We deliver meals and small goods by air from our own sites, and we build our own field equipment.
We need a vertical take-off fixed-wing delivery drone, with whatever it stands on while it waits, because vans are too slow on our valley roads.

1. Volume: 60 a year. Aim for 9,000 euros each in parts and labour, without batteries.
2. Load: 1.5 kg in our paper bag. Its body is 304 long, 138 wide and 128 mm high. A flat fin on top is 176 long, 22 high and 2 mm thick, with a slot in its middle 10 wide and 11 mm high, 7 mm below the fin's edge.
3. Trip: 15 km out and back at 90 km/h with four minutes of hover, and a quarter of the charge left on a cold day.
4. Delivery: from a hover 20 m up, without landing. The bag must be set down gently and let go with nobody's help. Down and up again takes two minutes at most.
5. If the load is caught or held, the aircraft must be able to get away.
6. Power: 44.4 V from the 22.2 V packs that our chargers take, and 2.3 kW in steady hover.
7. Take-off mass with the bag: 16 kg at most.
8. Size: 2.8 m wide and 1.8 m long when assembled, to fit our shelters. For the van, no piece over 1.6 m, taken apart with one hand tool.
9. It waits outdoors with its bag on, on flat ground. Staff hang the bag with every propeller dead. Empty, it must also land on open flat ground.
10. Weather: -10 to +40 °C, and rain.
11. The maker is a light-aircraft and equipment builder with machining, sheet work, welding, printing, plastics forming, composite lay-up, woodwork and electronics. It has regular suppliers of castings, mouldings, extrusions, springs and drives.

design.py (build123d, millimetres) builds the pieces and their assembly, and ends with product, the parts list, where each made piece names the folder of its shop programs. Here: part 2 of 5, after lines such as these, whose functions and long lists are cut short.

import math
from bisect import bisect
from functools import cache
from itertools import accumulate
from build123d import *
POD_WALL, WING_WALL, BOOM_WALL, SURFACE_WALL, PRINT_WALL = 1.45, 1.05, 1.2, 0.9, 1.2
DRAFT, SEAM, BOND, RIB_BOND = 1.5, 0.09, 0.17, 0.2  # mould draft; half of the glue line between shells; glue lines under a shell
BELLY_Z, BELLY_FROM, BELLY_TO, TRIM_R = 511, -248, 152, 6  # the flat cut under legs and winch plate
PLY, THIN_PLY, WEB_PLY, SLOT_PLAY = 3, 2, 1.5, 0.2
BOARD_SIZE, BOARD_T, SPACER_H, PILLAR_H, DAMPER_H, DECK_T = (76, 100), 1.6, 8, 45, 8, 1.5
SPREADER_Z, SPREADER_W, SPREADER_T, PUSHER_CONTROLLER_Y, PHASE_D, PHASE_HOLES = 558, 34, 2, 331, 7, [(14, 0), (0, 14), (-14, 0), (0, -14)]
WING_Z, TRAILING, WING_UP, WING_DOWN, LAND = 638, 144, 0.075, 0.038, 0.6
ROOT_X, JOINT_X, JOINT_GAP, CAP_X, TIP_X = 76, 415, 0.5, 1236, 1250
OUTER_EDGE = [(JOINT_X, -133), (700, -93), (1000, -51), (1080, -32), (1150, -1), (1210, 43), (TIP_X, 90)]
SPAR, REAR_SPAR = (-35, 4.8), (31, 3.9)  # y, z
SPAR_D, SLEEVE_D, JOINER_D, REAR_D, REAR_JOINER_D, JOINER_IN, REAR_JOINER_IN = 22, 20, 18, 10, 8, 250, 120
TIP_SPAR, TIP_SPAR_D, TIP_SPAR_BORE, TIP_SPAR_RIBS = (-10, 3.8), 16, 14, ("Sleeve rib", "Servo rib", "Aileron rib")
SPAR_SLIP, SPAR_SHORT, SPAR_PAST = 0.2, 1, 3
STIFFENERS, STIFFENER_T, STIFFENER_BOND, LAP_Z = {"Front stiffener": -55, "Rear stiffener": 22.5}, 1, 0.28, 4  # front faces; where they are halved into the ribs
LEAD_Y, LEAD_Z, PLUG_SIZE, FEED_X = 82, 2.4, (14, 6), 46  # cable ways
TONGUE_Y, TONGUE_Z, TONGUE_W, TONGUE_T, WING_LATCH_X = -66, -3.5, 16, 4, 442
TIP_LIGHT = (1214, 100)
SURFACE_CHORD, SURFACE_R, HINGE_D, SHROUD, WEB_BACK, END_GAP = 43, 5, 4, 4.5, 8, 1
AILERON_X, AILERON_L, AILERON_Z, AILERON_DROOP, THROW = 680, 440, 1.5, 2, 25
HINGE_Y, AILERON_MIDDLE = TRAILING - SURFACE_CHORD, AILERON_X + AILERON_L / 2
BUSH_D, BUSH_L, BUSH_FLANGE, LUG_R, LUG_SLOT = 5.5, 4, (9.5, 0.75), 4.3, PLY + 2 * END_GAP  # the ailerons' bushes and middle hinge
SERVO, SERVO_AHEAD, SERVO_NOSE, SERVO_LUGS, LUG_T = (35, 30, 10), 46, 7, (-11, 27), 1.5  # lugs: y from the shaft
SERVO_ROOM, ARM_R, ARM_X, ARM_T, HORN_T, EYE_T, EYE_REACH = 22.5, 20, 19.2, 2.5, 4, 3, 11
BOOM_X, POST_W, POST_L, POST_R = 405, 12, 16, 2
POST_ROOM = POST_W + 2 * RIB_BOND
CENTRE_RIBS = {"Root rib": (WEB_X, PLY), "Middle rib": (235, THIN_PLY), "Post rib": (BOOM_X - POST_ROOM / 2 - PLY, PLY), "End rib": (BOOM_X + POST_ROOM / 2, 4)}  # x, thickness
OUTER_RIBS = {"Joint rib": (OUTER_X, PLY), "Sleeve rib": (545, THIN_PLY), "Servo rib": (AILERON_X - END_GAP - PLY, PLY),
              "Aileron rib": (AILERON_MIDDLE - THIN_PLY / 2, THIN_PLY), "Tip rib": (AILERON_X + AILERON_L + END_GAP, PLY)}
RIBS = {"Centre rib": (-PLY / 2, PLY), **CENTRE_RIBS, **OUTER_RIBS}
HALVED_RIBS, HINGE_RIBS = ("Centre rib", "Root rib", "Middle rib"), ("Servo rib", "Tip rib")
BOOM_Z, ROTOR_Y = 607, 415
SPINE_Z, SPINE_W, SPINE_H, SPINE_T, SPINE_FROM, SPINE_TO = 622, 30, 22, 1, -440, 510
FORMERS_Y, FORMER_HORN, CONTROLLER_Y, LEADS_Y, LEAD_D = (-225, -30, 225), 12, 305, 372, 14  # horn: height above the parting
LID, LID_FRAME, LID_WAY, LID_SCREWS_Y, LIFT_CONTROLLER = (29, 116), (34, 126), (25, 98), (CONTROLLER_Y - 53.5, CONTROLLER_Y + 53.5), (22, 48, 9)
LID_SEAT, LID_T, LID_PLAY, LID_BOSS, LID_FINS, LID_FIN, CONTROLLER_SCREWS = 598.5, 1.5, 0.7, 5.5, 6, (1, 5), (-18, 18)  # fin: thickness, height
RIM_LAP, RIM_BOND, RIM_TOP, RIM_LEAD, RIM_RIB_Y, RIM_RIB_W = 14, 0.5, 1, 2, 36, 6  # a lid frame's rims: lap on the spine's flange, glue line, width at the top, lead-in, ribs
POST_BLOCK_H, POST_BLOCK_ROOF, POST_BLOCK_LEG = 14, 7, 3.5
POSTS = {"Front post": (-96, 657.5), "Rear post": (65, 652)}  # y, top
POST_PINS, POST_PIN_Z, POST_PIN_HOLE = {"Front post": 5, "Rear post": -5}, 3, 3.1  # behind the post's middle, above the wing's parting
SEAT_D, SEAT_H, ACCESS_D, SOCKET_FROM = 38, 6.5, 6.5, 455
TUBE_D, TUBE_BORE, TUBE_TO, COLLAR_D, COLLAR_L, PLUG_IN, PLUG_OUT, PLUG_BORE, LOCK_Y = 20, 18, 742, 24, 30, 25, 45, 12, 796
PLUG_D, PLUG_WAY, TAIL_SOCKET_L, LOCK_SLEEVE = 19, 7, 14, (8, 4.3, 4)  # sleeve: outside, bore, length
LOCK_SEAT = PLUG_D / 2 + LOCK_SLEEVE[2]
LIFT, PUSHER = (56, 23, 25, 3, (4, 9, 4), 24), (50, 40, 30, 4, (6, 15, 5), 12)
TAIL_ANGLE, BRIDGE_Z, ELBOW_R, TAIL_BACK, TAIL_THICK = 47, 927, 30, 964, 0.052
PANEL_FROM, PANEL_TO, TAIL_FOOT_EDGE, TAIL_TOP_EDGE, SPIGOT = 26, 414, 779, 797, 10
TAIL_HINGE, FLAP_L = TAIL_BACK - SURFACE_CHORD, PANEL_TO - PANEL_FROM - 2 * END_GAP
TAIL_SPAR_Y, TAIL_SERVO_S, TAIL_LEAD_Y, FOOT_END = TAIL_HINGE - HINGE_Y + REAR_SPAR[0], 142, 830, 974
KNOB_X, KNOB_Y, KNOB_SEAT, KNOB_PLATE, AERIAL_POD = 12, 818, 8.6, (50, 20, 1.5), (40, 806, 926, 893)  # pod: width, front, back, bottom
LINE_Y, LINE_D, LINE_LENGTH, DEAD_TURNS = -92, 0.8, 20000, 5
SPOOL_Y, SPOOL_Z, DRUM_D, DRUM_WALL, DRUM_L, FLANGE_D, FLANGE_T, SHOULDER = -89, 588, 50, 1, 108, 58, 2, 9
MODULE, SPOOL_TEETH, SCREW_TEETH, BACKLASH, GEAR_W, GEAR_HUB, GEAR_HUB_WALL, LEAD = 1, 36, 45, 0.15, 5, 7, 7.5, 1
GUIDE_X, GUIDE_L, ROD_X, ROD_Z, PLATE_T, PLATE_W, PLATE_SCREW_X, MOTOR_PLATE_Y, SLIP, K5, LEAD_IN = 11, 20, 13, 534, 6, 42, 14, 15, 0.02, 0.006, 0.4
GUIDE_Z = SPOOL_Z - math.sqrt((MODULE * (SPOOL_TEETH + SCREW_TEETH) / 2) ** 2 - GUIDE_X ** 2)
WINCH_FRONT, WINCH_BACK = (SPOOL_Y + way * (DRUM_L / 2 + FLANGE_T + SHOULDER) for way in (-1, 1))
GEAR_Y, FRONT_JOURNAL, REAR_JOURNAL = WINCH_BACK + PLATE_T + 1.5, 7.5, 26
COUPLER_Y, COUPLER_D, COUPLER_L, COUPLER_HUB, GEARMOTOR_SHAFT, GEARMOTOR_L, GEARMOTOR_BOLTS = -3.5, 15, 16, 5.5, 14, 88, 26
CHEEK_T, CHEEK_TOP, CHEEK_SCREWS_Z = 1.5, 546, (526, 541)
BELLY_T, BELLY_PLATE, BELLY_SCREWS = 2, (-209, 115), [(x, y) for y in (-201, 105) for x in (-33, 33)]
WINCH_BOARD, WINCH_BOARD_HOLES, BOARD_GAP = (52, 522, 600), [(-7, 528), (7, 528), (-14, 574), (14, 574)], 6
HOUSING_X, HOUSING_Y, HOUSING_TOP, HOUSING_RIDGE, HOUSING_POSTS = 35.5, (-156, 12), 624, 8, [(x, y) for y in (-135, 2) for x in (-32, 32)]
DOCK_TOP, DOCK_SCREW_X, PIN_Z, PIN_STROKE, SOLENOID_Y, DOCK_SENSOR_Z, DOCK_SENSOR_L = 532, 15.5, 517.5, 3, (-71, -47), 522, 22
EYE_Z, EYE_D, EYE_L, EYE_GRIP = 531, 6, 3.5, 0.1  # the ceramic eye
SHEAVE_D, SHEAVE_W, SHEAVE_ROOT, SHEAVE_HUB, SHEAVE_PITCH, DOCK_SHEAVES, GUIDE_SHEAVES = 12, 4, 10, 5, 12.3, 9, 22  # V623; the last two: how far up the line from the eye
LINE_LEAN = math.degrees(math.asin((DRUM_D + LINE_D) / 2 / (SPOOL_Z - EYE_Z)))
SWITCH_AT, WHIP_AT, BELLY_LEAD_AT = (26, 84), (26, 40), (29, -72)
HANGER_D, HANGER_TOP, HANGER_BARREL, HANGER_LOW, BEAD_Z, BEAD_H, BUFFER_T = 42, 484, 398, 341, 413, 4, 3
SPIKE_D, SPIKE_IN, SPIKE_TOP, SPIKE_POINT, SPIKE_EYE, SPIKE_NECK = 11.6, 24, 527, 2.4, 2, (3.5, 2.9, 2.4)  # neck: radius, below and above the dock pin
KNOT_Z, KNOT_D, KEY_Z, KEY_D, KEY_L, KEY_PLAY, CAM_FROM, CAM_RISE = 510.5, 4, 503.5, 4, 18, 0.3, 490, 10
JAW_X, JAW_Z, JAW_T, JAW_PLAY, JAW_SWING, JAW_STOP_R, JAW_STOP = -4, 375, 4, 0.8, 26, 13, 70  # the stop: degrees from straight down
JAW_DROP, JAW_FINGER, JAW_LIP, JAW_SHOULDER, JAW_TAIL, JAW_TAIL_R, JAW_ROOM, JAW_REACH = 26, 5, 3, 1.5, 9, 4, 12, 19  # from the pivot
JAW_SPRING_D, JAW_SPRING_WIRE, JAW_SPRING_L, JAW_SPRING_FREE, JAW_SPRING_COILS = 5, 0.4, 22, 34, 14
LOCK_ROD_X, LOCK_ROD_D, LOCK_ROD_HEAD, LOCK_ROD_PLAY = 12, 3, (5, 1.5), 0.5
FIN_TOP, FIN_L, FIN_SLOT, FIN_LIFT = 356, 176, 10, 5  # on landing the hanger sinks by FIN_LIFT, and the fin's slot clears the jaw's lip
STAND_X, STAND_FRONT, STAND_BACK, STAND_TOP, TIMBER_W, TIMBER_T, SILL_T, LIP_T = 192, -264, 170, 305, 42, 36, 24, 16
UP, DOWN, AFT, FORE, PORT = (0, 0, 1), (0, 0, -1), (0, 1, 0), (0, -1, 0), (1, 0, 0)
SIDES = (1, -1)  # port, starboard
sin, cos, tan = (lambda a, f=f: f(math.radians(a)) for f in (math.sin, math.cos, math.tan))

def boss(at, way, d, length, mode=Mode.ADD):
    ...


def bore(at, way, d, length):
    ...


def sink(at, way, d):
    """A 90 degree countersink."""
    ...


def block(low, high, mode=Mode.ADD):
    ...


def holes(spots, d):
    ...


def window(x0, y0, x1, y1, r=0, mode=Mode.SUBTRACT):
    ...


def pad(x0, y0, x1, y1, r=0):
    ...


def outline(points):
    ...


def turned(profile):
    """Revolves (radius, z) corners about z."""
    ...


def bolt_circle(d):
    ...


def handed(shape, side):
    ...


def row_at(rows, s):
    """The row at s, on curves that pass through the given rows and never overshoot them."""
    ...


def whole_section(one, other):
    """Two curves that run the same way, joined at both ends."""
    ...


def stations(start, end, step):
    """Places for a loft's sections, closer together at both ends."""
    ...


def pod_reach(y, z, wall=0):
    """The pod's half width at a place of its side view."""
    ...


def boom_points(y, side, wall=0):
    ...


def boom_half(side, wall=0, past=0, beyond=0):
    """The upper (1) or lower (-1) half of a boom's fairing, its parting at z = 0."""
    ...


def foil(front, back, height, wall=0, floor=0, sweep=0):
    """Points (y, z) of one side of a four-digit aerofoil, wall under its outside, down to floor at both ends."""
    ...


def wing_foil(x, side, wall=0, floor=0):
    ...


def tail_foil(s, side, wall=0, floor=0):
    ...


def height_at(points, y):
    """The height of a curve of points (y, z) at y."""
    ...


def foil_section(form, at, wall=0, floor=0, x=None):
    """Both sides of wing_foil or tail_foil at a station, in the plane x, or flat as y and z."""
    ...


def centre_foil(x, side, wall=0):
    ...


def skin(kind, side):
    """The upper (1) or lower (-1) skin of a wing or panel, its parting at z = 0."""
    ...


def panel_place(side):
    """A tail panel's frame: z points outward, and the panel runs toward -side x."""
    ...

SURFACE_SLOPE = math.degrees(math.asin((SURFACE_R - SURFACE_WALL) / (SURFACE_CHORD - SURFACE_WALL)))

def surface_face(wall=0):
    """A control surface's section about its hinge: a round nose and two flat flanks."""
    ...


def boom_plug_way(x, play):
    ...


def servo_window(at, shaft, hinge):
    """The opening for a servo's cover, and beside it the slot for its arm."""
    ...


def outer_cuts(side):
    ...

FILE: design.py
def make_outer_skin(side, hand):
    with BuildPart() as part:
        add(skin("outer", side))
        extrude(outer_cuts(side), 40, both=True, mode=Mode.SUBTRACT)
        if side > 0 and hand > 0:
            bore((*TIP_LIGHT, 0), UP, 5.1, 20)
    return handed(part.part, hand)


def make_tip_cap(hand):
    start = CAP_X + SEAM + 0.05
    front = row_at(OUTER_EDGE, start)[0]

    def section(x, share):
        lead = front + (x - start) * 1.3
        return foil_section(lambda _, side, *rest: foil(lead, TRAILING, share * (WING_UP if side > 0 else -WING_DOWN)), x, x=x)

    with BuildPart() as part:
        add(Solid.make_loft([section(start + (TIP_X - start) * k, share) for k, share in ((0, 1), (0.35, 0.97), (0.7, 0.8), (1, 0.35))]))
        extrude(Face(foil_section(wing_foil, CAP_X, WING_WALL + BOND, 0.6, start + 0.5)), 8, (-1, 0, 0))
        block((start - 8, TRAILING - 18, -5), (start, TRAILING, 5), Mode.SUBTRACT)
    return handed(part.part, hand)


def make_wing_rib(name):
    """Of the skins' own ASA, so that both grow alike; the two that carry a boom are plywood."""
    x, thickness = RIBS[name]
    upper, lower = (wing_foil(x + thickness, side, WING_WALL + BOND) for side in SIDES)
    with BuildPart() as part:
        with BuildSketch():
            add(Face(foil_section(wing_foil, x + thickness, WING_WALL + RIB_BOND, 0.9)))
            holes([REAR_SPAR], REAR_D + SPAR_SLIP)
            if x < AILERON_X:
                holes([SPAR], (SLEEVE_D if name in OUTER_RIBS else SPAR_D) + SPAR_SLIP)
            if name in TIP_SPAR_RIBS:
                holes([TIP_SPAR], TIP_SPAR_D + SPAR_SLIP)
            for y in STIFFENERS.values() if name in HALVED_RIBS else ():
                window(y - SLOT_PLAY / 2, LAP_Z, y + STIFFENER_T + SLOT_PLAY / 2, 30)
            if name in ("Post rib", "End rib"):
                holes([(y + POST_PINS[post], POST_PIN_Z) for post, (y, _) in POSTS.items()], POST_PIN_HOLE)
            if name in ("Post rib", "End rib", "Joint rib"):
                play = 0.5 if name in OUTER_RIBS else 0.1
                window(TONGUE_Y - TONGUE_W / 2 - play, TONGUE_Z - play, TONGUE_Y + TONGUE_W / 2 + play, TONGUE_Z + TONGUE_T + play)
            if name in ("End rib", "Joint rib"):
                window(LEAD_Y - PLUG_SIZE[0] / 2, LEAD_Z - PLUG_SIZE[1] / 2, LEAD_Y + PLUG_SIZE[0] / 2, LEAD_Z + PLUG_SIZE[1] / 2)
            else:
                with Locations((LEAD_Y + (4 if name == "Servo rib" else 0), LEAD_Z - (1 if name in OUTER_RIBS else 0))):
                    SlotOverall(11, 5, mode=Mode.SUBTRACT)
                if name != "Tip rib":
                    window(2 if name in TIP_SPAR_RIBS else -19, height_at(lower, 20) + 3.5, 20 if name in HALVED_RIBS else 21, height_at(upper, 20) - 3.5, 5)
            if name == "Aileron rib":
                window(HINGE_Y - WEB_BACK - WEB_PLY, -20, TRAILING, 20)
            if name in HINGE_RIBS:
                holes([(HINGE_Y, AILERON_Z)], BUSH_D)
        extrude(amount=thickness)
    return part.part


def make_stiffener(name):
    """Runs between both post ribs, halved into the five ribs on its way. The two keep the centre skins from buckling up to 5 g, and 4 g downward."""
    faces, end = (STIFFENERS[name], STIFFENERS[name] + STIFFENER_T), RIBS["Post rib"][0] - SEAM
    upper, lower = ([(x, side * min(side * height_at(centre_foil(x, side, WING_WALL + STIFFENER_BOND), y) for y in faces)) for x in (-end, -ROOT_X, ROOT_X, end)] for side in SIDES)
    with BuildPart() as part:
        with BuildSketch():
            add(outline(lower + upper[::-1]))
            for x, thickness in map(RIBS.get, HALVED_RIBS):
                for side in SIDES:
                    window(side * (x - SLOT_PLAY / 2), -30, side * (x + thickness + SLOT_PLAY / 2), LAP_Z + SLOT_PLAY / 2)
        extrude(amount=STIFFENER_T)
    return part.part


def make_hinge_lug():
    """An aileron's middle bearing, bonded to the web behind the aileron rib."""
    with BuildPart() as part:
        with BuildSketch():
            Circle(LUG_R)
            pad(SEAM - WEB_BACK, -LUG_R, 0, LUG_R)
            holes([(0, 0)], BUSH_D)
        extrude(amount=PLY)
    return part.part


WEBS = {"aileron": (wing_foil, AILERON_X - END_GAP, AILERON_X + AILERON_L + END_GAP, HINGE_Y), "flap": (tail_foil, PANEL_FROM + 0.1, PANEL_TO - 0.1, TAIL_HINGE)}


def make_hinge_web(which):
    """Closes a wing or panel ahead of its control surface."""
    form, start, end, hinge = WEBS[which]
    places = stations(start, end, 60)
    edges = [[(x, height_at(form(x, side, WING_WALL + BOND), hinge - WEB_BACK)) for x in places] for side in SIDES]
    with BuildPart() as part:
        extrude(Face(whole_section(*edges)), WEB_PLY, UP)
    return part.part


def post_pin(name):
    return 0, POST_PINS[name], WING_Z + POST_PIN_Z - SPINE_Z


def make_post(name):
    """Bonded between two ribs, and pinned through both; the boom is screwed to its foot."""
    with BuildPart() as part:
        with BuildSketch():
            RectangleRounded(POST_W, POST_L, POST_R)
        extrude(amount=POSTS[name][1] - SPINE_Z)
        bore((0, 0, 0), UP, 4.5, 50)
        bore(Vector(post_pin(name)) - Vector(POST_W / 2, 0, 0), PORT, POST_PIN_HOLE, POST_W)
    return part.part


def make_latch_tongue():
    """Reaches from the centre wing into the outer wing, whose latch screw enters it. Its shoulders space the ribs beside the posts."""
    root = CENTRE_RIBS["Post rib"][0] - WING_LATCH_X
    with BuildPart() as part:
        with BuildSketch():
            pad(root, -TONGUE_W / 2, 0, TONGUE_W / 2)
            pad(root + PLY, -TONGUE_W / 2 - 2, root + PLY + POST_ROOM, TONGUE_W / 2 + 2)
            Circle(TONGUE_W / 2)
            holes([(0, 0)], 4)
        extrude(amount=TONGUE_T)
    return part.part


def surface_body(length, wall=0):
    return Solid.extrude(Plane.YZ.offset(-length / 2) * surface_face(wall), (length, 0, 0))


def make_surface_skin(length):
    with BuildPart() as part:
        add(surface_body(length))
        add(surface_body(length + 2, SURFACE_WALL), mode=Mode.SUBTRACT)
        split(bisect_by=Plane.XY.offset(SEAM))
    return part.part


def lug_slot():
    with BuildSketch() as sketch:
        pad(-LUG_SLOT / 2, -SURFACE_R - 3, LUG_SLOT / 2, LUG_R + 1.7, 1.6)
    return sketch.face()


def make_aileron_skin():
    with BuildPart() as part:
        add(make_surface_skin(AILERON_L))
        extrude(lug_slot(), 2 * SURFACE_R, both=True, mode=Mode.SUBTRACT)
    return part.part


def make_surface_rib():
    with BuildPart() as part:
        with BuildSketch():
            add(surface_face(SURFACE_WALL + 0.1))
            window(28, -5, SURFACE_CHORD, 5)
            holes([(0, 0)], HINGE_D + 0.1)
        extrude(amount=PLY)
    return part.part


def horn_place():
    """On a surface's lower flank, under the hinge; z points away from the skin."""
    return Rotation(SURFACE_SLOPE, 0, 0) * Location((0, 0, -SURFACE_R - 0.1), (0, 180, 0))


def horn_eye():
    return (horn_place().inverse() * Location((0, 0, -ARM_R))).position


def make_horn():
    eye = horn_eye()
    with BuildPart() as part:
        with BuildSketch():
            pad(-8, -0.5, 8, 22, 3)
        extrude(amount=1.5)
        with BuildSketch(Plane.YZ):
            with Locations((eye.Y, eye.Z)):
                Circle(3.5)
            add(outline([(0, 1), (19, 1), (eye.Y + 2.2, eye.Z + 2.7), (eye.Y - 3.2, eye.Z - 1.4)]))
        extrude(amount=HORN_T / 2, both=True)
        bore(eye - Vector(5, 0, 0), PORT, 3, 10)
    return part.part


def make_servo_frame():
    """Bonded in the corner between rib and hinge web, clear of the spar."""
    with BuildPart() as part:
        with BuildSketch():
            pad(-SERVO_ROOM, REAR_SPAR[0] + REAR_D / 2 + 0.5 - HINGE_Y + SERVO_AHEAD, 12, SERVO_AHEAD - WEB_BACK - WEB_PLY - 0.15)
            window(-SERVO[0] / 2 - 0.3, -SERVO_NOSE - 0.3, 20, SERVO[1] - SERVO_NOSE + 0.3)
            holes([(0, y) for y in SERVO_LUGS], 2)
        extrude(amount=PLY)
    return part.part


COVER_SEAT = 6.5


def make_servo_cover():
    with BuildPart() as part:
        with BuildSketch(Plane.YZ):
            add(outline([(-16, -10.4), (8, -9.8), (32, -7.2), (32, -6), (8, -8.6), (-16, -9.2)]))
        extrude(amount=18, both=True)
        with BuildSketch():
            pad(-18, -16, 18, 32, 2.5)
        extrude(amount=-12, mode=Mode.INTERSECT)
        for y, deep in zip(SERVO_LUGS, (9.6, 7)):
            boss((0, y, -LUG_T / 2), DOWN, 7, deep - LUG_T / 2)
            bore((0, y, 0), DOWN, 2.3, 12)
            bore((0, y, -COVER_SEAT), DOWN, 4.4, 6)
    return part.part


# ---------------------------------------------------------------- booms

MOTOR_SCREWS = [(x, side * ROTOR_Y + y) for side in (-1, 1) for x, y in bolt_circle(LIFT[2])]
LID_OPENING, LID_Z, FLANGE_TIP = [size + 2 * LID_PLAY for size in LID], LID_SEAT - BOOM_Z, SPINE_Z - SPINE_H - BOOM_Z
ACCESS_HOLES = MOTOR_SCREWS + [(0, y) for y, _ in POSTS.values()]  # the bonding cradle holds the spine by its post blocks, through the last two


def boom_cuts(side):
    """Upper shell: motor seats, motor leads, posts and cables. Lower shell: the ways to motor screws, post blocks and controllers."""
    with BuildSketch() as sketch:
        if side > 0:
            for way in SIDES:
                with Locations((0, way * ROTOR_Y)):
                    Circle(SEAT_D / 2 + 0.5)
                with Locations((0, way * LEADS_Y)):
                    Circle(LEAD_D / 2)
            with Locations(*[(0, y) for y, _ in POSTS.values()]):
                RectangleRounded(POST_W + 1.6, POST_L + 1.6, 1.6)
            boom_plug_way(0, 1.5)
        else:
            with Locations(*ACCESS_HOLES):
                Circle(ACCESS_D / 2)
            with Locations(*[(0, way * CONTROLLER_Y) for way in SIDES]):
                RectangleRounded(*LID_OPENING, 1.6)
    return sketch.faces()


def make_boom_shell(side):
    with BuildPart() as part:
        add(boom_half(side))
        add(boom_half(side, BOOM_WALL, 1, 1), mode=Mode.SUBTRACT)
        extrude(boom_cuts(side), 40, both=True, mode=Mode.SUBTRACT)
    return part.part


def lid_section():
    """A base, with its fins hanging from it."""
    (thick, high), low = LID_FIN, LID_Z - LID_T
    with BuildSketch() as sketch:
        pad(-LID[0] / 2, low, LID[0] / 2, LID_Z)
        with Locations((0, low + (LID_T - high) / 2)), GridLocations((LID[0] - thick) / (LID_FINS - 1), 0, LID_FINS, 1):
            Rectangle(thick, high + LID_T)
    return sketch.face()


LID_HOLES = [*LID_SCREWS_Y, *(CONTROLLER_Y + y for y in CONTROLLER_SCREWS)]


def make_controller_lid():
    """The controller is screwed to it on heat paste, and its fins lie in the rotor's wash: 0.4 W/K, or 43 K at 17 W."""
    with BuildPart() as part:
        extrude(Plane.XZ.offset(-CONTROLLER_Y) * lid_section(), LID[1] / 2, both=True)
        for y in LID_HOLES:
            bore((0, y, LID_Z), DOWN, 2.5, LID_T)
    return part.part


def rim_face(side, gap):
    """A lid frame's rim in section, gap off the spine's flange."""
    inner, outer, top = SPINE_W / 2 + gap, LID_FRAME[0] / 2, FLANGE_TIP + RIM_LAP
    return outline([(side * x, z) for x, z in ((inner, LID_Z), (outer, LID_Z), (outer, top), (outer - RIM_TOP, top), (inner, top - RIM_LEAD))])


def make_lid_frame():
    """Cemented inside the lower shell; the lid seats in its recess. Its two rims are bonded to the spine's flanges, on a glue line that their ribs set.
    They take the motor's torsion into the fairing, and hold the fairing to the spine's length in cold and warmth."""
    with BuildPart() as part:
        with BuildSketch(Plane.XY.offset(LID_Z + PRINT_WALL)), Locations((0, CONTROLLER_Y)):
            RectangleRounded(*LID_FRAME, 3)
            RectangleRounded(*LID_WAY, 2, mode=Mode.SUBTRACT)
        extrude(amount=-8)
        add(boom_half(-1, BOOM_WALL + 0.12), mode=Mode.INTERSECT)
        for side in SIDES:
            extrude(Plane.XZ.offset(-CONTROLLER_Y) * rim_face(side, RIM_BOND), LID_SCREWS_Y[1] - CONTROLLER_Y, both=True)
            for way in SIDES:
                extrude(Plane.XZ.offset(way * RIM_RIB_Y - CONTROLLER_Y) * rim_face(side, RIB_BOND), RIM_RIB_W / 2, both=True)
        with BuildSketch(Plane.XY.offset(LID_Z)), Locations((0, CONTROLLER_Y)):
            RectangleRounded(*LID_OPENING, 1.6)
        extrude(amount=-8, mode=Mode.SUBTRACT)
        for y in LID_SCREWS_Y:
            boss((0, y, LID_Z), UP, 6, LID_BOSS)
            bore((0, y, LID_Z), UP, 1.7, LID_BOSS)
    return part.part


def spine_holes():
    with BuildSketch() as sketch:
        for spots, d in ((MOTOR_SCREWS, 3.4), ([(0, y) for y, _ in POSTS.values()], 4.5), ([(0, way * ROTOR_Y) for way in SIDES], 10)):
            with Locations(*spots):
                Circle(d / 2)
        with Locations(*[(0, way * (LEADS_Y - 4)) for way in SIDES]):
            SlotOverall(LEAD_D + 14, LEAD_D, rotation=90)
        boom_plug_way(0, 0.2)
    return sketch.faces()


def make_boom_spine():
    """A channel, open downward, that carries the motors."""
    with BuildPart() as part:
        with BuildSketch(Plane.XZ.offset(-SPINE_TO)):
            pad(-SPINE_W / 2, -SPINE_H - 5, SPINE_W / 2, 0, 2 * SPINE_T)
            window(SPINE_T - SPINE_W / 2, -SPINE_H - 5, SPINE_W / 2 - SPINE_T, -SPINE_T, SPINE_T)
            window(-SPINE_W, -2 * SPINE_H, SPINE_W, -SPINE_H)
        extrude(amount=SPINE_TO - SPINE_FROM)
        extrude(spine_holes(), -SPINE_T, mode=Mode.SUBTRACT)
    return part.part


INSIDE_SPINE, UNDER_SPINE = SPINE_W / 2 - SPINE_T - 0.1, SPINE_Z - SPINE_T - BOOM_Z


def make_post_block():
    """Bonded inside the spine under a post. It takes the thumb screw, and spans the web to both flanges: 200 N bend it with 17 MPa. z runs forward."""
    half, low, arch_top = INSIDE_SPINE - POST_BLOCK_LEG, -POST_BLOCK_H, -POST_BLOCK_ROOF
    corners = [(INSIDE_SPINE, 0), (INSIDE_SPINE, low), (half, low), (half, arch_top)]
    with BuildPart() as part:
        extrude(rounded(corners + [(-x, z) for x, z in corners[::-1]], (1.5, 0.5, 0.5, 6, 6, 0.5, 0.5, 1.5)), POST_L, UP)
        bore((0, 0, POST_L / 2), FORE, 4, POST_BLOCK_ROOF)
    return part.part


def make_boom_former():
    """Fills the spine, and with two horns the fairing beside its flanges: it hands the fairing's torsion on to the spine, near the posts."""
    floor, roof = ([(x, z) for x, _, z in boom_points(FORMERS_Y[0], side, BOOM_WALL + RIB_BOND)] for side in (-1, 1))
    with BuildPart() as part:
        with BuildSketch():
            add(Face(whole_section(floor, roof)))
            window(-SPINE_W, FORMER_HORN, SPINE_W, SPINE_H)
            for side in SIDES:
                window(side * INSIDE_SPINE, FLANGE_TIP - RIB_BOND, side * (SPINE_W / 2 + RIB_BOND), SPINE_H)
            pad(-INSIDE_SPINE, -5, INSIDE_SPINE, UNDER_SPINE, 1.5)
            window(-10.5, -8.5, 10.5, UNDER_SPINE - 3, 4)
        extrude(amount=PLY)
    return part.part


def make_motor_seat():
    with BuildPart() as part:
        turned([(5.5, 0), (SEAT_D / 2 - 0.5, 0), (SEAT_D / 2, 0.5), (SEAT_D / 2, SEAT_H - 0.5), (SEAT_D / 2 - 0.5, SEAT_H), (5.5, SEAT_H)])
        for x, y in bolt_circle(LIFT[2]):
            bore((x, y, 0), UP, 3.4, SEAT_H)
    return part.part


def make_tube_socket():
    """Its lip stops on the spine's end, and the tail tube on its floor."""
    deep = SPINE_TO - SOCKET_FROM
    with BuildPart() as part:
        with BuildSketch(Plane.XY.offset(-PLY)):
            pad(-INSIDE_SPINE, -6, INSIDE_SPINE, UNDER_SPINE, 1.5)
            Circle(TUBE_D / 2 + 2)
        extrude(amount=deep + 2 * PLY)
        block((-10, 11, -PLY), (10, UNDER_SPINE + SPINE_T, 0))
        bore((0, 0, -PLY), UP, TUBE_D + 0.2, deep + PLY)
        bore((0, 0, deep), UP, TUBE_BORE - 2, PLY)
        sink((0, 0, -PLY), UP, TUBE_D + 1.4)
    return part.part


def make_tail_plug():
    """The tail's foot slides over it, and is screwed to it where its wall is thick. It is bonded in the tail tube in a jig that sets the tapped hole's angle. z runs aft."""
    end, inner, seat, lock = COLLAR_L + PLUG_OUT, TUBE_BORE / 2 - 0.05, PLUG_D / 2, LOCK_Y - TUBE_TO
    front, back = 2 * lock - end + TAIL_SOCKET_L, end - TAIL_SOCKET_L
    with BuildPart() as part:
        turned([(PLUG_BORE / 2, -PLUG_IN), (inner - 0.5, -PLUG_IN), (inner, 0.5 - PLUG_IN), (inner, 0), (TUBE_D / 2, 0), (COLLAR_D / 2, 12), (COLLAR_D / 2, COLLAR_L), (seat, COLLAR_L),
                (seat, end - 1), (seat - 1, end), (PLUG_BORE / 2, end), (PLUG_BORE / 2, back), (PLUG_WAY / 2, back), (PLUG_WAY / 2, front), (PLUG_BORE / 2, front)])
        bore((0, 0, lock), (-1, 0, 0), 4, seat)
    return part.part


# ---------------------------------------------------------------- tail

def tail_window():
    return servo_window(TAIL_SERVO_S, -1, TAIL_HINGE)


def make_tail_skin(side, hand):
    with BuildPart() as part:
        add(skin("panel", side))
        split(bisect_by=Plane(origin=(0, TAIL_HINGE - SHROUD, 0), z_dir=FORE))
        if side < 0:
            extrude(tail_window(), 20, both=True, mode=Mode.SUBTRACT)
    return handed(part.part, hand)


def panel_rib_face(s):
    """What fits between a panel's skins at s, ahead of the hinge web."""
    with BuildSketch() as sketch:
        add(Face(foil_section(tail_foil, s, WING_WALL + BOND, 0.9)))
        window(TAIL_HINGE - WEB_BACK - WEB_PLY, -20, TAIL_BACK, 20)
    return sketch.face()


def make_tail_rib():
    with BuildPart() as part:
        with BuildSketch():
            add(panel_rib_face(TAIL_SERVO_S + SERVO_ROOM + THIN_PLY))
            holes([(TAIL_SPAR_Y, 0)], REAR_D + SPAR_SLIP)
            window(TAIL_LEAD_Y - 22, -4, TAIL_LEAD_Y + 10, 4, 3.5)
        extrude(amount=THIN_PLY)
    return part.part


def panel_end_holes(s, way):
    """Spar socket, hinge bearing and cable ways in a spigot whose shoulder is at s; way points into the panel."""
    for y, d in ((TAIL_SPAR_Y, REAR_D + SPAR_SLIP), (TAIL_HINGE, HINGE_D + 0.25)):
        bore((s + way * (SPIGOT + 1), y, 0), (-way, 0, 0), d, SPIGOT + 7)
    with BuildSketch(Plane.YZ.offset(s - 4 * way)) as ways:
        pad(TAIL_LEAD_Y - 22, -4.5, TAIL_LEAD_Y + 12, 4.5, 4)
        pad(TAIL_SPAR_Y + 9, -3.5, TAIL_SPAR_Y + 50, 3.5, 3)
    extrude(ways.sketch, way * (SPIGOT + 5), mode=Mode.SUBTRACT)

def make_tail_foot():
    start = TUBE_TO + COLLAR_L
    with BuildPart() as part:
        with BuildSketch():
            with BuildLine():
                Polyline((COLLAR_D / 2, FOOT_END - 30), (COLLAR_D / 2, start), (0, start), (0, FOOT_END))
                EllipticalCenterArc((0, FOOT_END - 30), COLLAR_D / 2, 30, start_angle=0, arc_size=90)
            make_face()
        revolve(axis=Axis.Y)
        extrude(Face(foil_section(tail_foil, PANEL_FROM, x=1)), PANEL_FROM - 1, PORT)
        extrude(Plane.YZ.offset(PANEL_FROM) * panel_rib_face(PANEL_FROM + SPIGOT), SPIGOT, PORT)
        boss((0, LOCK_Y, 0), (-1, 0, 0), LOCK_SLEEVE[0] + 4, LOCK_SEAT)
        bore((0, start, 0), AFT, PLUG_D + 0.2, PLUG_OUT + 2)
        bore((0, start + PLUG_OUT + 2, 0), AFT, COLLAR_D - 3, FOOT_END - 32 - start - PLUG_OUT)
        bore((0, LOCK_Y, 0), (-1, 0, 0), LOCK_SLEEVE[0] + 0.1, COLLAR_D)
        bore((0, FOOT_END - 36, 0), (-1, 0, 0), 4, COLLAR_D)  # drain
        for y0, y1, half in ((start + PLUG_OUT + 3, TAIL_SPAR_Y - 7, 7), (TAIL_SPAR_Y + 7, TAIL_HINGE - 8, 4.5)):
            block((0, y0, -half), (PANEL_FROM - 3, y1, half), Mode.SUBTRACT)
        block((0, TAIL_SPAR_Y - 7, -4.5), (COLLAR_D / 2, TAIL_SPAR_Y + 7, 4.5), Mode.SUBTRACT)
        panel_end_holes(PANEL_FROM, 1)
    return part.part


def bridge_body(wall=0, short=0):
    """The bridge and both its elbows, down to the panels' top ends."""
    frame, s = panel_place(-1), PANEL_TO + short
    end, corner = (frame * Location((s, 0, 0))).position, BOOM_X - (BRIDGE_Z - BOOM_Z) / tan(TAIL_ANGLE)
    with BuildPart() as body:
        with BuildLine(Plane.XZ) as path:
            FilletPolyline((end.X, end.Z), (-corner, BRIDGE_Z), (corner, BRIDGE_Z), (-end.X, end.Z), radius=ELBOW_R)
        sweep(frame * Face(foil_section(tail_foil, PANEL_TO, wall, wall and 0.6, s)), path.line)
    return body.part


def make_tail_bridge():
    with BuildPart() as spigot:
        extrude(Plane.YZ.offset(PANEL_TO + 1) * panel_rib_face(PANEL_TO + 1), SPIGOT + 1, (-1, 0, 0))
        boss((PANEL_TO + 1, TAIL_SPAR_Y, 0), PORT, REAR_D + 3, 7)
        boss((PANEL_TO + 1, TAIL_HINGE, 0), PORT, HINGE_D + 3, 7)
    with BuildPart() as ways:
        add(Solid.make_box(40, 200, 30, Plane((PANEL_TO - 20, 780, -15))))
        panel_end_holes(PANEL_TO, -1)
    openings = Solid.make_box(38, 198, 28, Plane((PANEL_TO - 19, 781, -14))) - ways.part
    with BuildPart() as hollow:  # a web joins the two spar sockets
        add(bridge_body(PRINT_WALL - 0.2, 2.5))
        block((-BOOM_X, TAIL_SPAR_Y - PRINT_WALL / 2, BOOM_Z), (BOOM_X, TAIL_SPAR_Y + PRINT_WALL / 2, BRIDGE_Z + 20), Mode.SUBTRACT)
    with BuildPart() as part:
        add(bridge_body())
        add(hollow.part, mode=Mode.SUBTRACT)
        for side in SIDES:
            add(handed(panel_place(-1) * spigot.part, side))
            add(handed(panel_place(-1) * Part(openings.solids()), side), mode=Mode.SUBTRACT)
            boss((side * KNOB_X, KNOB_Y, BRIDGE_Z - KNOB_SEAT), UP, 11, 2 * KNOB_SEAT)
            bore((side * KNOB_X, KNOB_Y, BRIDGE_Z - KNOB_SEAT), UP, 4.5, 2 * KNOB_SEAT)
        bore((0, TAIL_LEAD_Y + 8, BRIDGE_Z), DOWN, 8, 12)
    return part.part


def make_aerial_pod():
    width, front, back, low = AERIAL_POD
    top, seat = BRIDGE_Z - 3, BRIDGE_Z - KNOB_SEAT

    def tub(wall):
        with BuildPart() as body:
            for z, w, y0, y1 in ((low + wall, width - 6, front + 2, back - 22), (top + wall, width + 2, front, back + 4)):
                with BuildSketch(Plane.XY.offset(z)):
                    pad(wall - w / 2, y0 + wall, w / 2 - wall, y1 - wall, 9 - wall)
            loft(ruled=True)
        return body.part

    shell, room, bridge = tub(0), tub(1.6), Solid.extrude(Face(foil_section(tail_foil, PANEL_TO, -0.3, x=-40)).moved(Location((0, 0, BRIDGE_Z))), (80, 0, 0))
    with BuildPart() as part:
        add(shell)
        add(room, mode=Mode.SUBTRACT)
        add(bridge, mode=Mode.SUBTRACT)
        for side in SIDES:
            boss((side * KNOB_X, KNOB_Y, seat), DOWN, 9.5, seat - low - 1)
            bore((side * KNOB_X, KNOB_Y, seat), DOWN, 5, 12)
    return part.part


def make_knob_plate():
    with BuildPart() as part:
        with BuildSketch():
            SlotOverall(*KNOB_PLATE[:2])
            holes([(side * KNOB_X, 0) for side in SIDES], 4.5)
        extrude(amount=KNOB_PLATE[2])
    return part.part


# ---------------------------------------------------------------- winch and hanger

PLATES_Y = (WINCH_FRONT - PLATE_T / 2, WINCH_BACK + PLATE_T / 2, MOTOR_PLATE_Y + PLATE_T / 2)
PLATE_SCREWS = [(x * PLATE_SCREW_X, y) for y in PLATES_Y for x in SIDES]
DOCK_SCREW, BLOCK_SCREWS = (-DOCK_SCREW_X, LINE_Y), [(DOCK_SCREW_X, LINE_Y + way * 5) for way in SIDES]
CHEEK_SCREWS = [(y, z) for y in PLATES_Y for z in CHEEK_SCREWS_Z]
SOLENOID_SCREWS = [(0, SOLENOID_Y[0] + 5), (0, SOLENOID_Y[1] - 5)]


def make_winch_plate():
    with BuildPart() as part:
        with BuildSketch():
            edge = [(pod_reach(y, BELLY_Z) - 0.5, y) for y in BELLY_PLATE]
            add(outline(edge + [(-x, y) for x, y in edge[::-1]]))
            holes(BELLY_SCREWS + PLATE_SCREWS + [DOCK_SCREW] + BLOCK_SCREWS + HOUSING_POSTS, 3.4)
            holes(SOLENOID_SCREWS, 2.4)
            holes([(0, LINE_Y)], DOCK_SPIGOT + 0.2)
            holes([SWITCH_AT], 12.2)
            holes([WHIP_AT], 6.5)
            holes([BELLY_LEAD_AT], PHASE_D)
            with Locations((-14, 52)), GridLocations(9, 0, 3, 1):
                SlotOverall(50, 4, rotation=90, mode=Mode.SUBTRACT)  # cooling air
        extrude(amount=BELLY_T)
    return part.part


def make_winch_cheek():
    """Two of these tie the three upright plates into a frame; the notch clears the lead screw's gear."""
    with BuildPart() as part:
        with BuildSketch():
            pad(WINCH_FRONT - PLATE_T - 2, BELLY_Z, MOTOR_PLATE_Y + PLATE_T + 2, CHEEK_TOP, 2)
            window(GEAR_Y - 1, 526, GEAR_Y + GEAR_W + 2, CHEEK_TOP + 5, 2)
            with Locations((SPOOL_Y, BELLY_Z + 14)), GridLocations(41, 0, 3, 1):
                RectangleRounded(34, 18, 4, mode=Mode.SUBTRACT)
            holes(CHEEK_SCREWS, 3.4)
        extrude(amount=CHEEK_T)
    return part.part


def winch_plate_outline(crown):
    with BuildSketch() as sketch:
        pad(-PLATE_W / 2, BELLY_Z, PLATE_W / 2, SPOOL_Z - 10)
        with Locations((0, SPOOL_Z)):
            Circle(crown)
        add(outline([(-PLATE_W / 2, SPOOL_Z - 10), (PLATE_W / 2, SPOOL_Z - 10), (crown * 0.9, SPOOL_Z + crown * 0.43), (-crown * 0.9, SPOOL_Z + crown * 0.43)]))
        window(-8, BELLY_Z + 4, 8, BELLY_Z + 12, 3)
        window(-9, GUIDE_Z + 8, 9, SPOOL_Z - crown, 4)
    return sketch.face()


def edge_taps():
    """Mouth, direction and depth of the M3 holes in an upright plate's edges, for the winch plate and the cheeks."""
    return [tap for side in SIDES for tap in (((side * PLATE_SCREW_X, BELLY_Z, PLATE_T / 2), AFT, 9), *(((side * PLATE_W / 2, z, PLATE_T / 2), (-side, 0, 0), 8) for z in CHEEK_SCREWS_Z))]


def bearing_seats(end):
    """x, z, diameter, depth and the hole behind it, of spool bearing, screw bearing and guide rod. end: 1 front, -1 rear."""
    spool, screw = (5, 4) if end > 0 else (PLATE_T, PLATE_T)
    return [(0, SPOOL_Z, 13 + SLIP, spool, 10.5), (end * GUIDE_X, GUIDE_Z, 9 + SLIP, screw, 7), (end * ROD_X, ROD_Z, 4 - end * 0.03, 5, 3)]


def make_bearing_plate(end):
    """Its top face looks toward the spool. The front bearings are bonded against shoulders; the rear ones float in through bores."""
    with BuildPart() as part:
        extrude(winch_plate_outline(12), PLATE_T)
        for x, z, d, deep, behind in bearing_seats(end):
            bore((x, z, PLATE_T), DOWN, d, deep)
            bore((x, z, 0), UP, behind, PLATE_T)
            sink((x, z, PLATE_T), DOWN, round(d + 2 * LEAD_IN, 1))
        for x, z in WINCH_BOARD_HOLES if end > 0 else ():
            bore((x, z, 0), UP, 2.5, PLATE_T)
        for at, way, deep in edge_taps():
            bore(at, way, 3, deep)
    return part.part


def make_motor_plate():
    with BuildPart() as part:
        with BuildSketch():
            add(winch_plate_outline(17))
            holes([(0, SPOOL_Z)], 16.8)
            holes([(x, SPOOL_Z + z) for x, z in bolt_circle(GEARMOTOR_BOLTS)], 3.6)
        extrude(amount=PLATE_T)
        for at, way, deep in edge_taps():
            bore(at, way, 3, deep)
    return part.part


HUB_SPIGOT, HUB_RECESS, FLAT, ANCHOR_R, ANCHOR_D = 5, 44, 0.5, 26.5, 1.5


def make_spool_hub(journal):
    """Flange and journal in one; z runs out of the drum. The front journal holds the encoder's magnet, the rear one has a flat.
    The line's end is tucked through the rear flange and taped, with no knot: the dead turns hold it, and a snagged line runs right off."""
    r, root = DRUM_D / 2 - DRUM_WALL - 0.05, FLANGE_T + SHOULDER
    with BuildPart() as part:
        turned([(0, 0), (HUB_RECESS / 2, 0), (HUB_RECESS / 2, -HUB_SPIGOT), (r - 0.5, -HUB_SPIGOT), (r, 0.5 - HUB_SPIGOT), (r, 0), (FLANGE_D / 2, 0), (FLANGE_D / 2, FLANGE_T),
                (4, FLANGE_T), (4, root), (3 + K5 / 2, root), (3 + K5 / 2, root + 5), (3, root + 5.5), (3, root + journal - 0.4), (2.6, root + journal), (0, root + journal)])
        if journal == FRONT_JOURNAL:
            bore((0, 0, root + journal), DOWN, 4.05, 1.5)
        else:
            block((3 - FLAT, -4, root + PLATE_T + 0.5), (4, 4, root + journal), Mode.SUBTRACT)
            bore((0, ANCHOR_R, 0), UP, ANCHOR_D, FLANGE_T)
    return part.part


def make_tube(d, inside, length):
    with BuildPart() as part:
        with BuildSketch():
            Circle(d / 2)
            if inside:
                Circle(inside / 2, mode=Mode.SUBTRACT)
        extrude(amount=length)
    return part.part


def make_drum():
    return make_tube(DRUM_D, DRUM_D - 2 * DRUM_WALL, DRUM_L)


def gear_face(teeth):
    """Involute teeth of 20 degrees, one of them on x."""
    pitch = MODULE * teeth / 2
    base, tip, root = pitch * cos(20), pitch + MODULE, pitch - 1.25 * MODULE
    involute = lambda r: math.tan(a := math.acos(min(base / r, 1))) - a
    half = lambda r: math.degrees((math.pi * MODULE / 2 - BACKLASH) / (2 * pitch) + involute(pitch) - involute(r))
    spot = lambda r, a: Vector(r * cos(a), r * sin(a))
    edges = []
    for k in range(teeth):
        at, step = 360 * k / teeth, 360 / teeth
        rise, fall = ([spot(r, at + way * half(r)) for r in (root, pitch, tip)] for way in (-1, 1))
        edges += [Edge.make_three_point_arc(*rise), Edge.make_line(rise[2], fall[2]), Edge.make_three_point_arc(*fall[::-1]),
                  Edge.make_line(fall[0], spot(root, at + step - half(root)))]
    return Face(Wire(edges))


def make_gear(teeth, shaft):
    with BuildPart() as part:
        extrude(gear_face(teeth), GEAR_W, UP)
        boss((0, 0, GEAR_W), UP, shaft + 2 * GEAR_HUB_WALL, GEAR_HUB)
        bore((0, 0, 0), UP, shaft + 0.03, GEAR_W + GEAR_HUB)
        sink((0, 0, 0), UP, shaft + 2 * LEAD_IN)
        bore((0, 0, GEAR_W + GEAR_HUB / 2), PORT, 3, shaft / 2 + GEAR_HUB_WALL)
    return part.part


SCREW_END = GEAR_Y + GEAR_W + GEAR_HUB


def make_lead_screw():
    """M6, between two journals for 684 bearings; the rear one runs on with a flat for the gear. z runs aft."""
    seat = 2 + K5 / 2
    with BuildPart() as part:
        turned([(0, WINCH_FRONT - 4), (1.7, WINCH_FRONT - 4), (seat, WINCH_FRONT - 3.7), (seat, WINCH_FRONT), (2.5, WINCH_FRONT), (3, WINCH_FRONT + 0.5), (3, WINCH_BACK - 0.5), (2.5, WINCH_BACK),
                (seat, WINCH_BACK), (seat, WINCH_BACK + 4), (2, WINCH_BACK + 4.5), (2, SCREW_END - 0.3), (1.7, SCREW_END), (0, SCREW_END)])
        block((2 - FLAT, -3, GEAR_Y), (3, 3, SCREW_END), Mode.SUBTRACT)
        sink((0, 0, SCREW_END), DOWN, 2)
    return part.part


def on_line(up, out=0):
    """x and z of a place so far up the line from the eye, and so far out of the plane that touches the drum."""
    return up * sin(LINE_LEAN) + out * cos(LINE_LEAN), EYE_Z + up * cos(LINE_LEAN) - out * sin(LINE_LEAN)


def sheave_taps(up, side):
    """Mouth, direction and depth of the M3 holes for a pair of sheaves. side: -1 in the line guide, 1 in the sheave block."""
    return [((*on_line(up, side * SHEAVE_HUB / 2), (GUIDE_L + way * SHEAVE_PITCH) / 2), (side * cos(LINE_LEAN), -side * sin(LINE_LEAN), 0), 6) for way in SIDES]


def rounded(corners, radii):
    """A polygon's face, with a radius at each corner."""
    with BuildSketch() as sketch:
        add(outline(corners))
        for corner, r in zip(corners, radii):
            if r:
                fillet(sketch.vertices().sort_by_distance(Vector(corner))[0], r)
    return sketch.face()


def make_line_guide():
    """Rides on the lead screw and the guide rod, and lays the line between two sheaves; z runs forward."""
    face, top, back, low = -SHEAVE_HUB / 2, SPOOL_Z - FLANGE_D / 2 - 1, -GUIDE_X - 7, ROD_Z - 4.5
    brow = on_line((top - on_line(0, face)[1]) / cos(LINE_LEAN), face)
    with BuildPart() as part:
        extrude(rounded([(back, low), (3.5 - ROD_X, low), on_line(GUIDE_SHEAVES - 7.5, face - 3.5), on_line(GUIDE_SHEAVES - 4, face), brow, (back, top)], (2, 2, 6, 0, 1, 2)), GUIDE_L, UP)
        bore((-GUIDE_X, GUIDE_Z, 0), UP, 6, GUIDE_L)
        bore((-ROD_X, ROD_Z, 0), UP, 4.2, GUIDE_L)
        for at, way, deep in sheave_taps(GUIDE_SHEAVES, -1):
            bore(at, way, 3, deep)
    return part.part


DOCK_R, DOCK_BODY, DOCK_FLANGE, DOCK_LEDGE, DOCK_SPIGOT, DOCK_MOUTH, DOCK_BORE = 20, 15, 10, 10, 24, -4, 12  # heights are from the winch plate's top
COLLAR_TOP, COLLAR_LOW, COLLAR_GRIP = BELLY_Z - BELLY_T, HANGER_TOP + BUFFER_T, 5
BLOCK_TAPS = [((x, BELLY_Z + DOCK_FLANGE, GUIDE_L / 2 + y - LINE_Y), AFT, 9) for x, y in BLOCK_SCREWS]


def make_sheave_block():
    """Stands on the dock's ledge, with the two sheaves that turn the line down to the eye; z runs forward."""
    foot, inner = BELLY_Z + DOCK_FLANGE, DOCK_LEDGE + 0.5
    chin, brow = (on_line(DOCK_SHEAVES + way * 4, SHEAVE_HUB / 2) for way in (-1, 1))
    corners = [(inner, foot), (DOCK_R, foot), (DOCK_R, brow[1] - (DOCK_R - brow[0]) * tan(LINE_LEAN)), brow, chin, (inner, chin[1] + chin[0] - inner)]
    with BuildPart() as part:
        extrude(rounded(corners, (0.5, 0.5, 2, 0.5, 0.5, 6)), GUIDE_L, UP)
        for at, way, deep in sheave_taps(DOCK_SHEAVES, 1) + BLOCK_TAPS:
            bore(at, way, 3, deep)
    return part.part


def make_dock():
    """Takes the head of the hanger's spike, which the sensor faces, and holds it by the dock pin. z = 0 is the top of the winch plate."""
    top, seat, neck, r = DOCK_TOP - BELLY_Z, (EYE_D - EYE_GRIP) / 2, DOCK_LEDGE - 0.5, DOCK_BORE / 2
    with BuildPart() as part:
        turned([(r + 1, DOCK_MOUTH), (DOCK_SPIGOT / 2, DOCK_MOUTH), (DOCK_SPIGOT / 2, 0), (DOCK_R, 0), (DOCK_R, DOCK_BODY), (neck, DOCK_BODY), (neck, top - neck + 5), (5, top), (seat + LEAD_IN, top),
                (seat, top - LEAD_IN), (seat, top - EYE_L), (2, top - EYE_L), (2, top - EYE_L - 1), (r, top - EYE_L - 1), (r, DOCK_MOUTH + 2)])
        block((DOCK_LEDGE, -DOCK_R, DOCK_FLANGE), (DOCK_R, DOCK_R, top), Mode.SUBTRACT)
        bore((0, 0, PIN_Z - BELLY_Z), AFT, 4.3, DOCK_R)
        bore((0, 0, DOCK_SENSOR_Z - BELLY_Z), FORE, 4, DOCK_R)
        bore((DOCK_SCREW[0], 0, 0), UP, 3, DOCK_BODY)
        for x, y in BLOCK_SCREWS:
            bore((x, y - LINE_Y, 0), UP, 3.4, DOCK_FLANGE)
    return part.part


def cam_section(share):
    """One of the collar's two lobes, at a share of its rise: it widens evenly from a point to the key's slot."""
    half, inner, outer = 2 + share * 76, DOCK_BORE / 2 - 0.5, KEY_L / 2 + 1
    arcs = [[Vector(r * sin(a), r * cos(a), CAM_FROM + share * CAM_RISE) for a in (-half, 0, half)] for r in (inner, outer)]
    return Wire([Edge.make_three_point_arc(*arcs[0]), Edge.make_line(arcs[0][2], arcs[1][2]), Edge.make_three_point_arc(*arcs[1][::-1]), Edge.make_line(arcs[1][0], arcs[0][0])])


def make_dock_collar():
    """The funnel under the dock. Its two helical lobes turn the spike's key into a slot, so that the bag docks end-on, and its face keeps the lock rod down. The inside is"""
    r, room, way, spigot = HANGER_D / 2, KEY_L / 2 + 0.5, DOCK_BORE / 2 + 0.1, DOCK_SPIGOT / 2 + 0.1
    ceiling, mouth = CAM_FROM + CAM_RISE, BELLY_Z + DOCK_MOUTH
    with BuildPart() as part:
        turned([(room, COLLAR_LOW), (r - 1, COLLAR_LOW), (r, COLLAR_LOW + 1), (r, COLLAR_TOP), (spigot, COLLAR_TOP), (spigot, mouth - 0.2), (way, mouth - 0.2), (way, ceiling), (room, ceiling)])
        with PolarLocations(0, 2):
            add(Solid.make_loft([cam_section(k / 8) for k in range(9)]))
        revolve(outline([(x, 0, z) for x, z in ((0, COLLAR_LOW), (room + 1, COLLAR_LOW), (way, COLLAR_LOW + 7), (way, mouth), (0, mouth))]), Axis.Z, mode=Mode.SUBTRACT)
        with BuildSketch(Plane.XY.offset(CAM_FROM)):
            Circle(room)
            Rectangle(2 * r, KEY_D + KEY_PLAY, mode=Mode.INTERSECT)
        extrude(amount=mouth - CAM_FROM, mode=Mode.SUBTRACT)
        for x, y in (DOCK_SCREW, *BLOCK_SCREWS):
            bore((x, y - LINE_Y, COLLAR_TOP), DOWN, 3.4, COLLAR_GRIP)
            bore((x, y - LINE_Y, COLLAR_TOP - COLLAR_GRIP), DOWN, 6.2, COLLAR_TOP - COLLAR_LOW)
    return part.part


def make_winch_housing():
    """Its roof clears the spool's flanges by 2."""
    def section(wall):
        x, top, ridge = HOUSING_X + wall, HOUSING_TOP + wall, HOUSING_RIDGE + wall * tan(22.5)
        half = [(x, BELLY_Z), (x, top - x + ridge), (ridge, top)]
        return Plane.XZ.offset(-HOUSING_Y[1]) * outline(half + [(-a, z) for a, z in half[::-1]])

    length = HOUSING_Y[1] - HOUSING_Y[0]
    with BuildPart() as part:
        extrude(section(PRINT_WALL), length, FORE)
        extrude(section(0), length, FORE, mode=Mode.SUBTRACT)
        with BuildSketch(Plane.YZ):
            with Locations((sum(HOUSING_Y) / 2, 556)), GridLocations(48, 0, 3, 1):
                Polygon((-19, -28), (19, -28), (19, 6), (0, 28), (-19, 6), align=None)
        extrude(amount=50, both=True, mode=Mode.SUBTRACT)
        for x, y in HOUSING_POSTS:
            boss((x, y, BELLY_Z), UP, 8, 12)
            bore((x, y, BELLY_Z), UP, 2.3, 12)
    return part.part


def make_winch_board():
    """The encoder chip sits at its origin, on the spool's axis."""
    width, low, high = WINCH_BOARD
    with BuildPart() as part:
        with BuildSketch():
            pad(-width / 2, low - SPOOL_Z, width / 2, high - SPOOL_Z, 3)
            holes([(x, z - SPOOL_Z) for x, z in WINCH_BOARD_HOLES], 2.7)
        extrude(amount=BOARD_T)
    return part.part


SPIKE_PIN_D, SPIKE_PIN_L = 5, HANGER_D - 2
SPIKE_HOLES = [(KNOT_Z - HANGER_TOP, PORT, KNOT_D), (KEY_Z - HANGER_TOP, PORT, KEY_D - 0.03), (-SPIKE_IN / 2, AFT, SPIKE_PIN_D + 0.1)]  # for the line's knot, the key, and the pin through the hanger


def make_spike():
    """Solid, and pinned and bonded in the hanger. The dock pin enters its neck; the line comes down its eye to a knot in the cross hole. z = 0 is the hanger's top."""
    (neck, below, above), r, pin, top = SPIKE_NECK, SPIKE_D / 2, PIN_Z - HANGER_TOP, SPIKE_TOP - HANGER_TOP
    with BuildPart() as part:
        turned([(0, -SPIKE_IN), (r - 0.5, -SPIKE_IN), (r, 0.5 - SPIKE_IN), (r, pin - below), (neck, pin - below), (neck, pin + above), (r, pin + above), (r, top - SPIKE_POINT), (r - SPIKE_POINT, top), (0, top)])
        bore((0, 0, top), DOWN, SPIKE_EYE, SPIKE_TOP - KNOT_Z)
        for z, way, d in SPIKE_HOLES:
            bore(Vector(0, 0, z) - Vector(way) * r, way, d, SPIKE_D)
    return part.part


def jaw_spot(r, angle):
    """A place as x and z from the jaw's pivot."""
    return r * sin(angle), -r * cos(angle)


JAW_PINS = [((JAW_X + x, JAW_Z + z), d) for (x, z), d in (((0, 0), 3.97), (jaw_spot(JAW_STOP_R, JAW_STOP), 2.97))]
JAW_SPRING_X, JAW_SPRING_Z, LOCK_ROD_Z = JAW_X - JAW_TAIL, JAW_Z + JAW_TAIL_R, JAW_Z + JAW_SHOULDER
LOCK_ROD_L = HANGER_TOP + BUFFER_T - LOCK_ROD_PLAY - LOCK_ROD_Z
LOCK_ROD_LIFT = (JAW_REACH - 1) * sin(JAW_SWING) - (JAW_SHOULDER - 1) * (1 - cos(JAW_SWING))  # by the shoulder's rounded corner


def make_hanger():
    """A barrel over a fork, which straddles the jaw one way and the bag's fin the other. z = 0 is its top."""
    barrel, low, pivot, slot = *(z - HANGER_TOP for z in (HANGER_BARREL, HANGER_LOW, JAW_Z)), JAW_T + 2 * JAW_PLAY
    with BuildPart() as part:
        bead = [(HANGER_D / 2 + out, BEAD_Z - HANGER_TOP + up) for out, up in ((0, 1.5 * BEAD_H), (BEAD_H, 0), (0, -2 * BEAD_H))]
        turned([(0, 0), (HANGER_D / 2 - 1, 0), (HANGER_D / 2, -1), *bead, (HANGER_D / 2, barrel), (HANGER_D / 2 - 8, barrel - 8), (0, barrel - 8)])
        with BuildSketch(Plane.XZ):
            add(outline([(-18, barrel + 2), (18, barrel + 2), (18, low + 2), (16, low), (-16, low), (-18, low + 2)]))
        extrude(amount=10, both=True)
        revolve(outline([(r, 0, z) for r, z in ((0, -SPIKE_IN - 3), (HANGER_D / 2 - 3, -SPIKE_IN - 3), (HANGER_D / 2 - 3, barrel + 20), (4, barrel + 4), (4, barrel - 8), (0, barrel - 8))]), Axis.Z, mode=Mode.SUBTRACT)
        boss((LOCK_ROD_X, 0, 0), DOWN, LOCK_ROD_D + 5, -barrel)
        block((-30, -slot / 2, low), (30, slot / 2, pivot + JAW_ROOM), Mode.SUBTRACT)
        with BuildSketch(Plane.XZ):
            half = [(4.5, low), (2.5, low + 3), (2.5, FIN_TOP + FIN_LIFT - HANGER_TOP)]
            add(outline(half + [(-x, z) for x, z in half[::-1]]))
        extrude(amount=30, both=True, mode=Mode.SUBTRACT)
        bore((0, 0, 0), DOWN, SPIKE_D + 0.2, SPIKE_IN)
        bore((0, -HANGER_D / 2, -SPIKE_IN / 2), AFT, SPIKE_PIN_D - 0.03, HANGER_D)
        bore((LOCK_ROD_X, 0, 0), DOWN, LOCK_ROD_D + 0.6, -pivot)
        bore((JAW_SPRING_X, 0, JAW_SPRING_Z + JAW_SPRING_L - HANGER_TOP), DOWN, JAW_SPRING_D + 0.5, JAW_SPRING_L)
        for (x, z), d in JAW_PINS:
            bore((x, -15, z - HANGER_TOP), AFT, d, 30)
    return part.part


def make_jaw():
    """The parcel hangs beside the pivot, which turns the jaw shut, and behind a square lip."""
    low, lip = -JAW_DROP - JAW_FINGER, JAW_LIP - JAW_DROP
    corners = [(-JAW_TAIL, JAW_SHOULDER), (-JAW_TAIL, -JAW_TAIL_R), (4, -13), (9, -13.5), (9, -JAW_DROP), (1, -JAW_DROP), (1, lip), (-3, lip), (-3, low), (14, low), (JAW_REACH, -8), (JAW_REACH, JAW_SHOULDER)]
    with BuildPart() as part:
        with BuildSketch():
            add(rounded(corners, (0, 0, 0, 2, 2, 0.3, 0.3, 1.5, 1.5, 4, 4, 1)))
            Circle(6)
            with Locations((-JAW_TAIL, 0)):
                Circle(JAW_TAIL_R)
            SlotArc(Edge.make_three_point_arc(*(jaw_spot(JAW_STOP_R, JAW_STOP - a) for a in (0.85, JAW_SWING / 2, JAW_SWING - 0.85))), 3.4, mode=Mode.SUBTRACT)
            holes([(0, 0)], 4.25)
        extrude(amount=JAW_T)
    return part.part


def make_jaw_spring():
    return make_tube(JAW_SPRING_D, JAW_SPRING_D - 2 * JAW_SPRING_WIRE, JAW_SPRING_L)


def make_lock_rod():
    """Stands on the jaw's shoulder, and must rise for the jaw to open."""
    head, high = LOCK_ROD_HEAD
    with BuildPart() as part:
        turned([(0, 0), (head / 2, 0), (head / 2, high), (LOCK_ROD_D / 2, high), (LOCK_ROD_D / 2, LOCK_ROD_L), (0, LOCK_ROD_L)])
    return part.part


def make_buffer():
    with BuildPart() as part:
        add(make_tube(34, SPIKE_D + 0.4, BUFFER_T))
        bore((LOCK_ROD_X, 0, 0), UP, LOCK_ROD_D + 1.5, BUFFER_T)
    return part.part


# ---------------------------------------------------------------- stand

POST_X, POST_TOP, SILL_H = STAND_X - TIMBER_W / 2, STAND_TOP - TIMBER_T, 36
FRONT_POST_Y, REAR_POST_Y = STAND_FRONT + TIMBER_T / 2, STAND_BACK - TIMBER_T / 2
STAND_END, BEAM_TOP, LIP_Z, BACK_SILL_Y = STAND_BACK + TIMBER_W, STAND_TOP - 10, STAND_TOP - 10, STAND_BACK - TIMBER_T - SILL_T
TIMBERS = {  # the port copy's corners
    "Front leg": ((STAND_X - TIMBER_W, STAND_FRONT, 0), (STAND_X, STAND_FRONT + TIMBER_T, POST_TOP)),
    "Rear leg": ((STAND_X - TIMBER_W, STAND_BACK - TIMBER_T, 0), (STAND_X, STAND_BACK, POST_TOP)),
    "Top rail": ((STAND_X - TIMBER_W, STAND_FRONT, POST_TOP), (STAND_X, STAND_BACK, STAND_TOP)),
    "Side lip": ((STAND_X, STAND_FRONT, LIP_Z - 20), (STAND_X + LIP_T, STAND_END, LIP_Z + 20)),
    "Back beam": ((-STAND_X, STAND_BACK, BEAM_TOP - TIMBER_W), (STAND_X, STAND_END, BEAM_TOP)),
    "Back lip": ((-STAND_X, STAND_END - 20, BEAM_TOP), (STAND_X, STAND_END, BEAM_TOP + 32)),
    "Front sill": ((TIMBER_W - STAND_X, STAND_FRONT, 0), (STAND_X - TIMBER_W, STAND_FRONT + SILL_T, SILL_H)),
    "Side sill": ((POST_X - SILL_T / 2, STAND_FRONT + TIMBER_T, 0), (POST_X + SILL_T / 2, BACK_SILL_Y, SILL_H)),
    "Back sill": ((-STAND_X, BACK_SILL_Y, 0), (STAND_X, BACK_SILL_Y + SILL_T, TIMBER_W))}
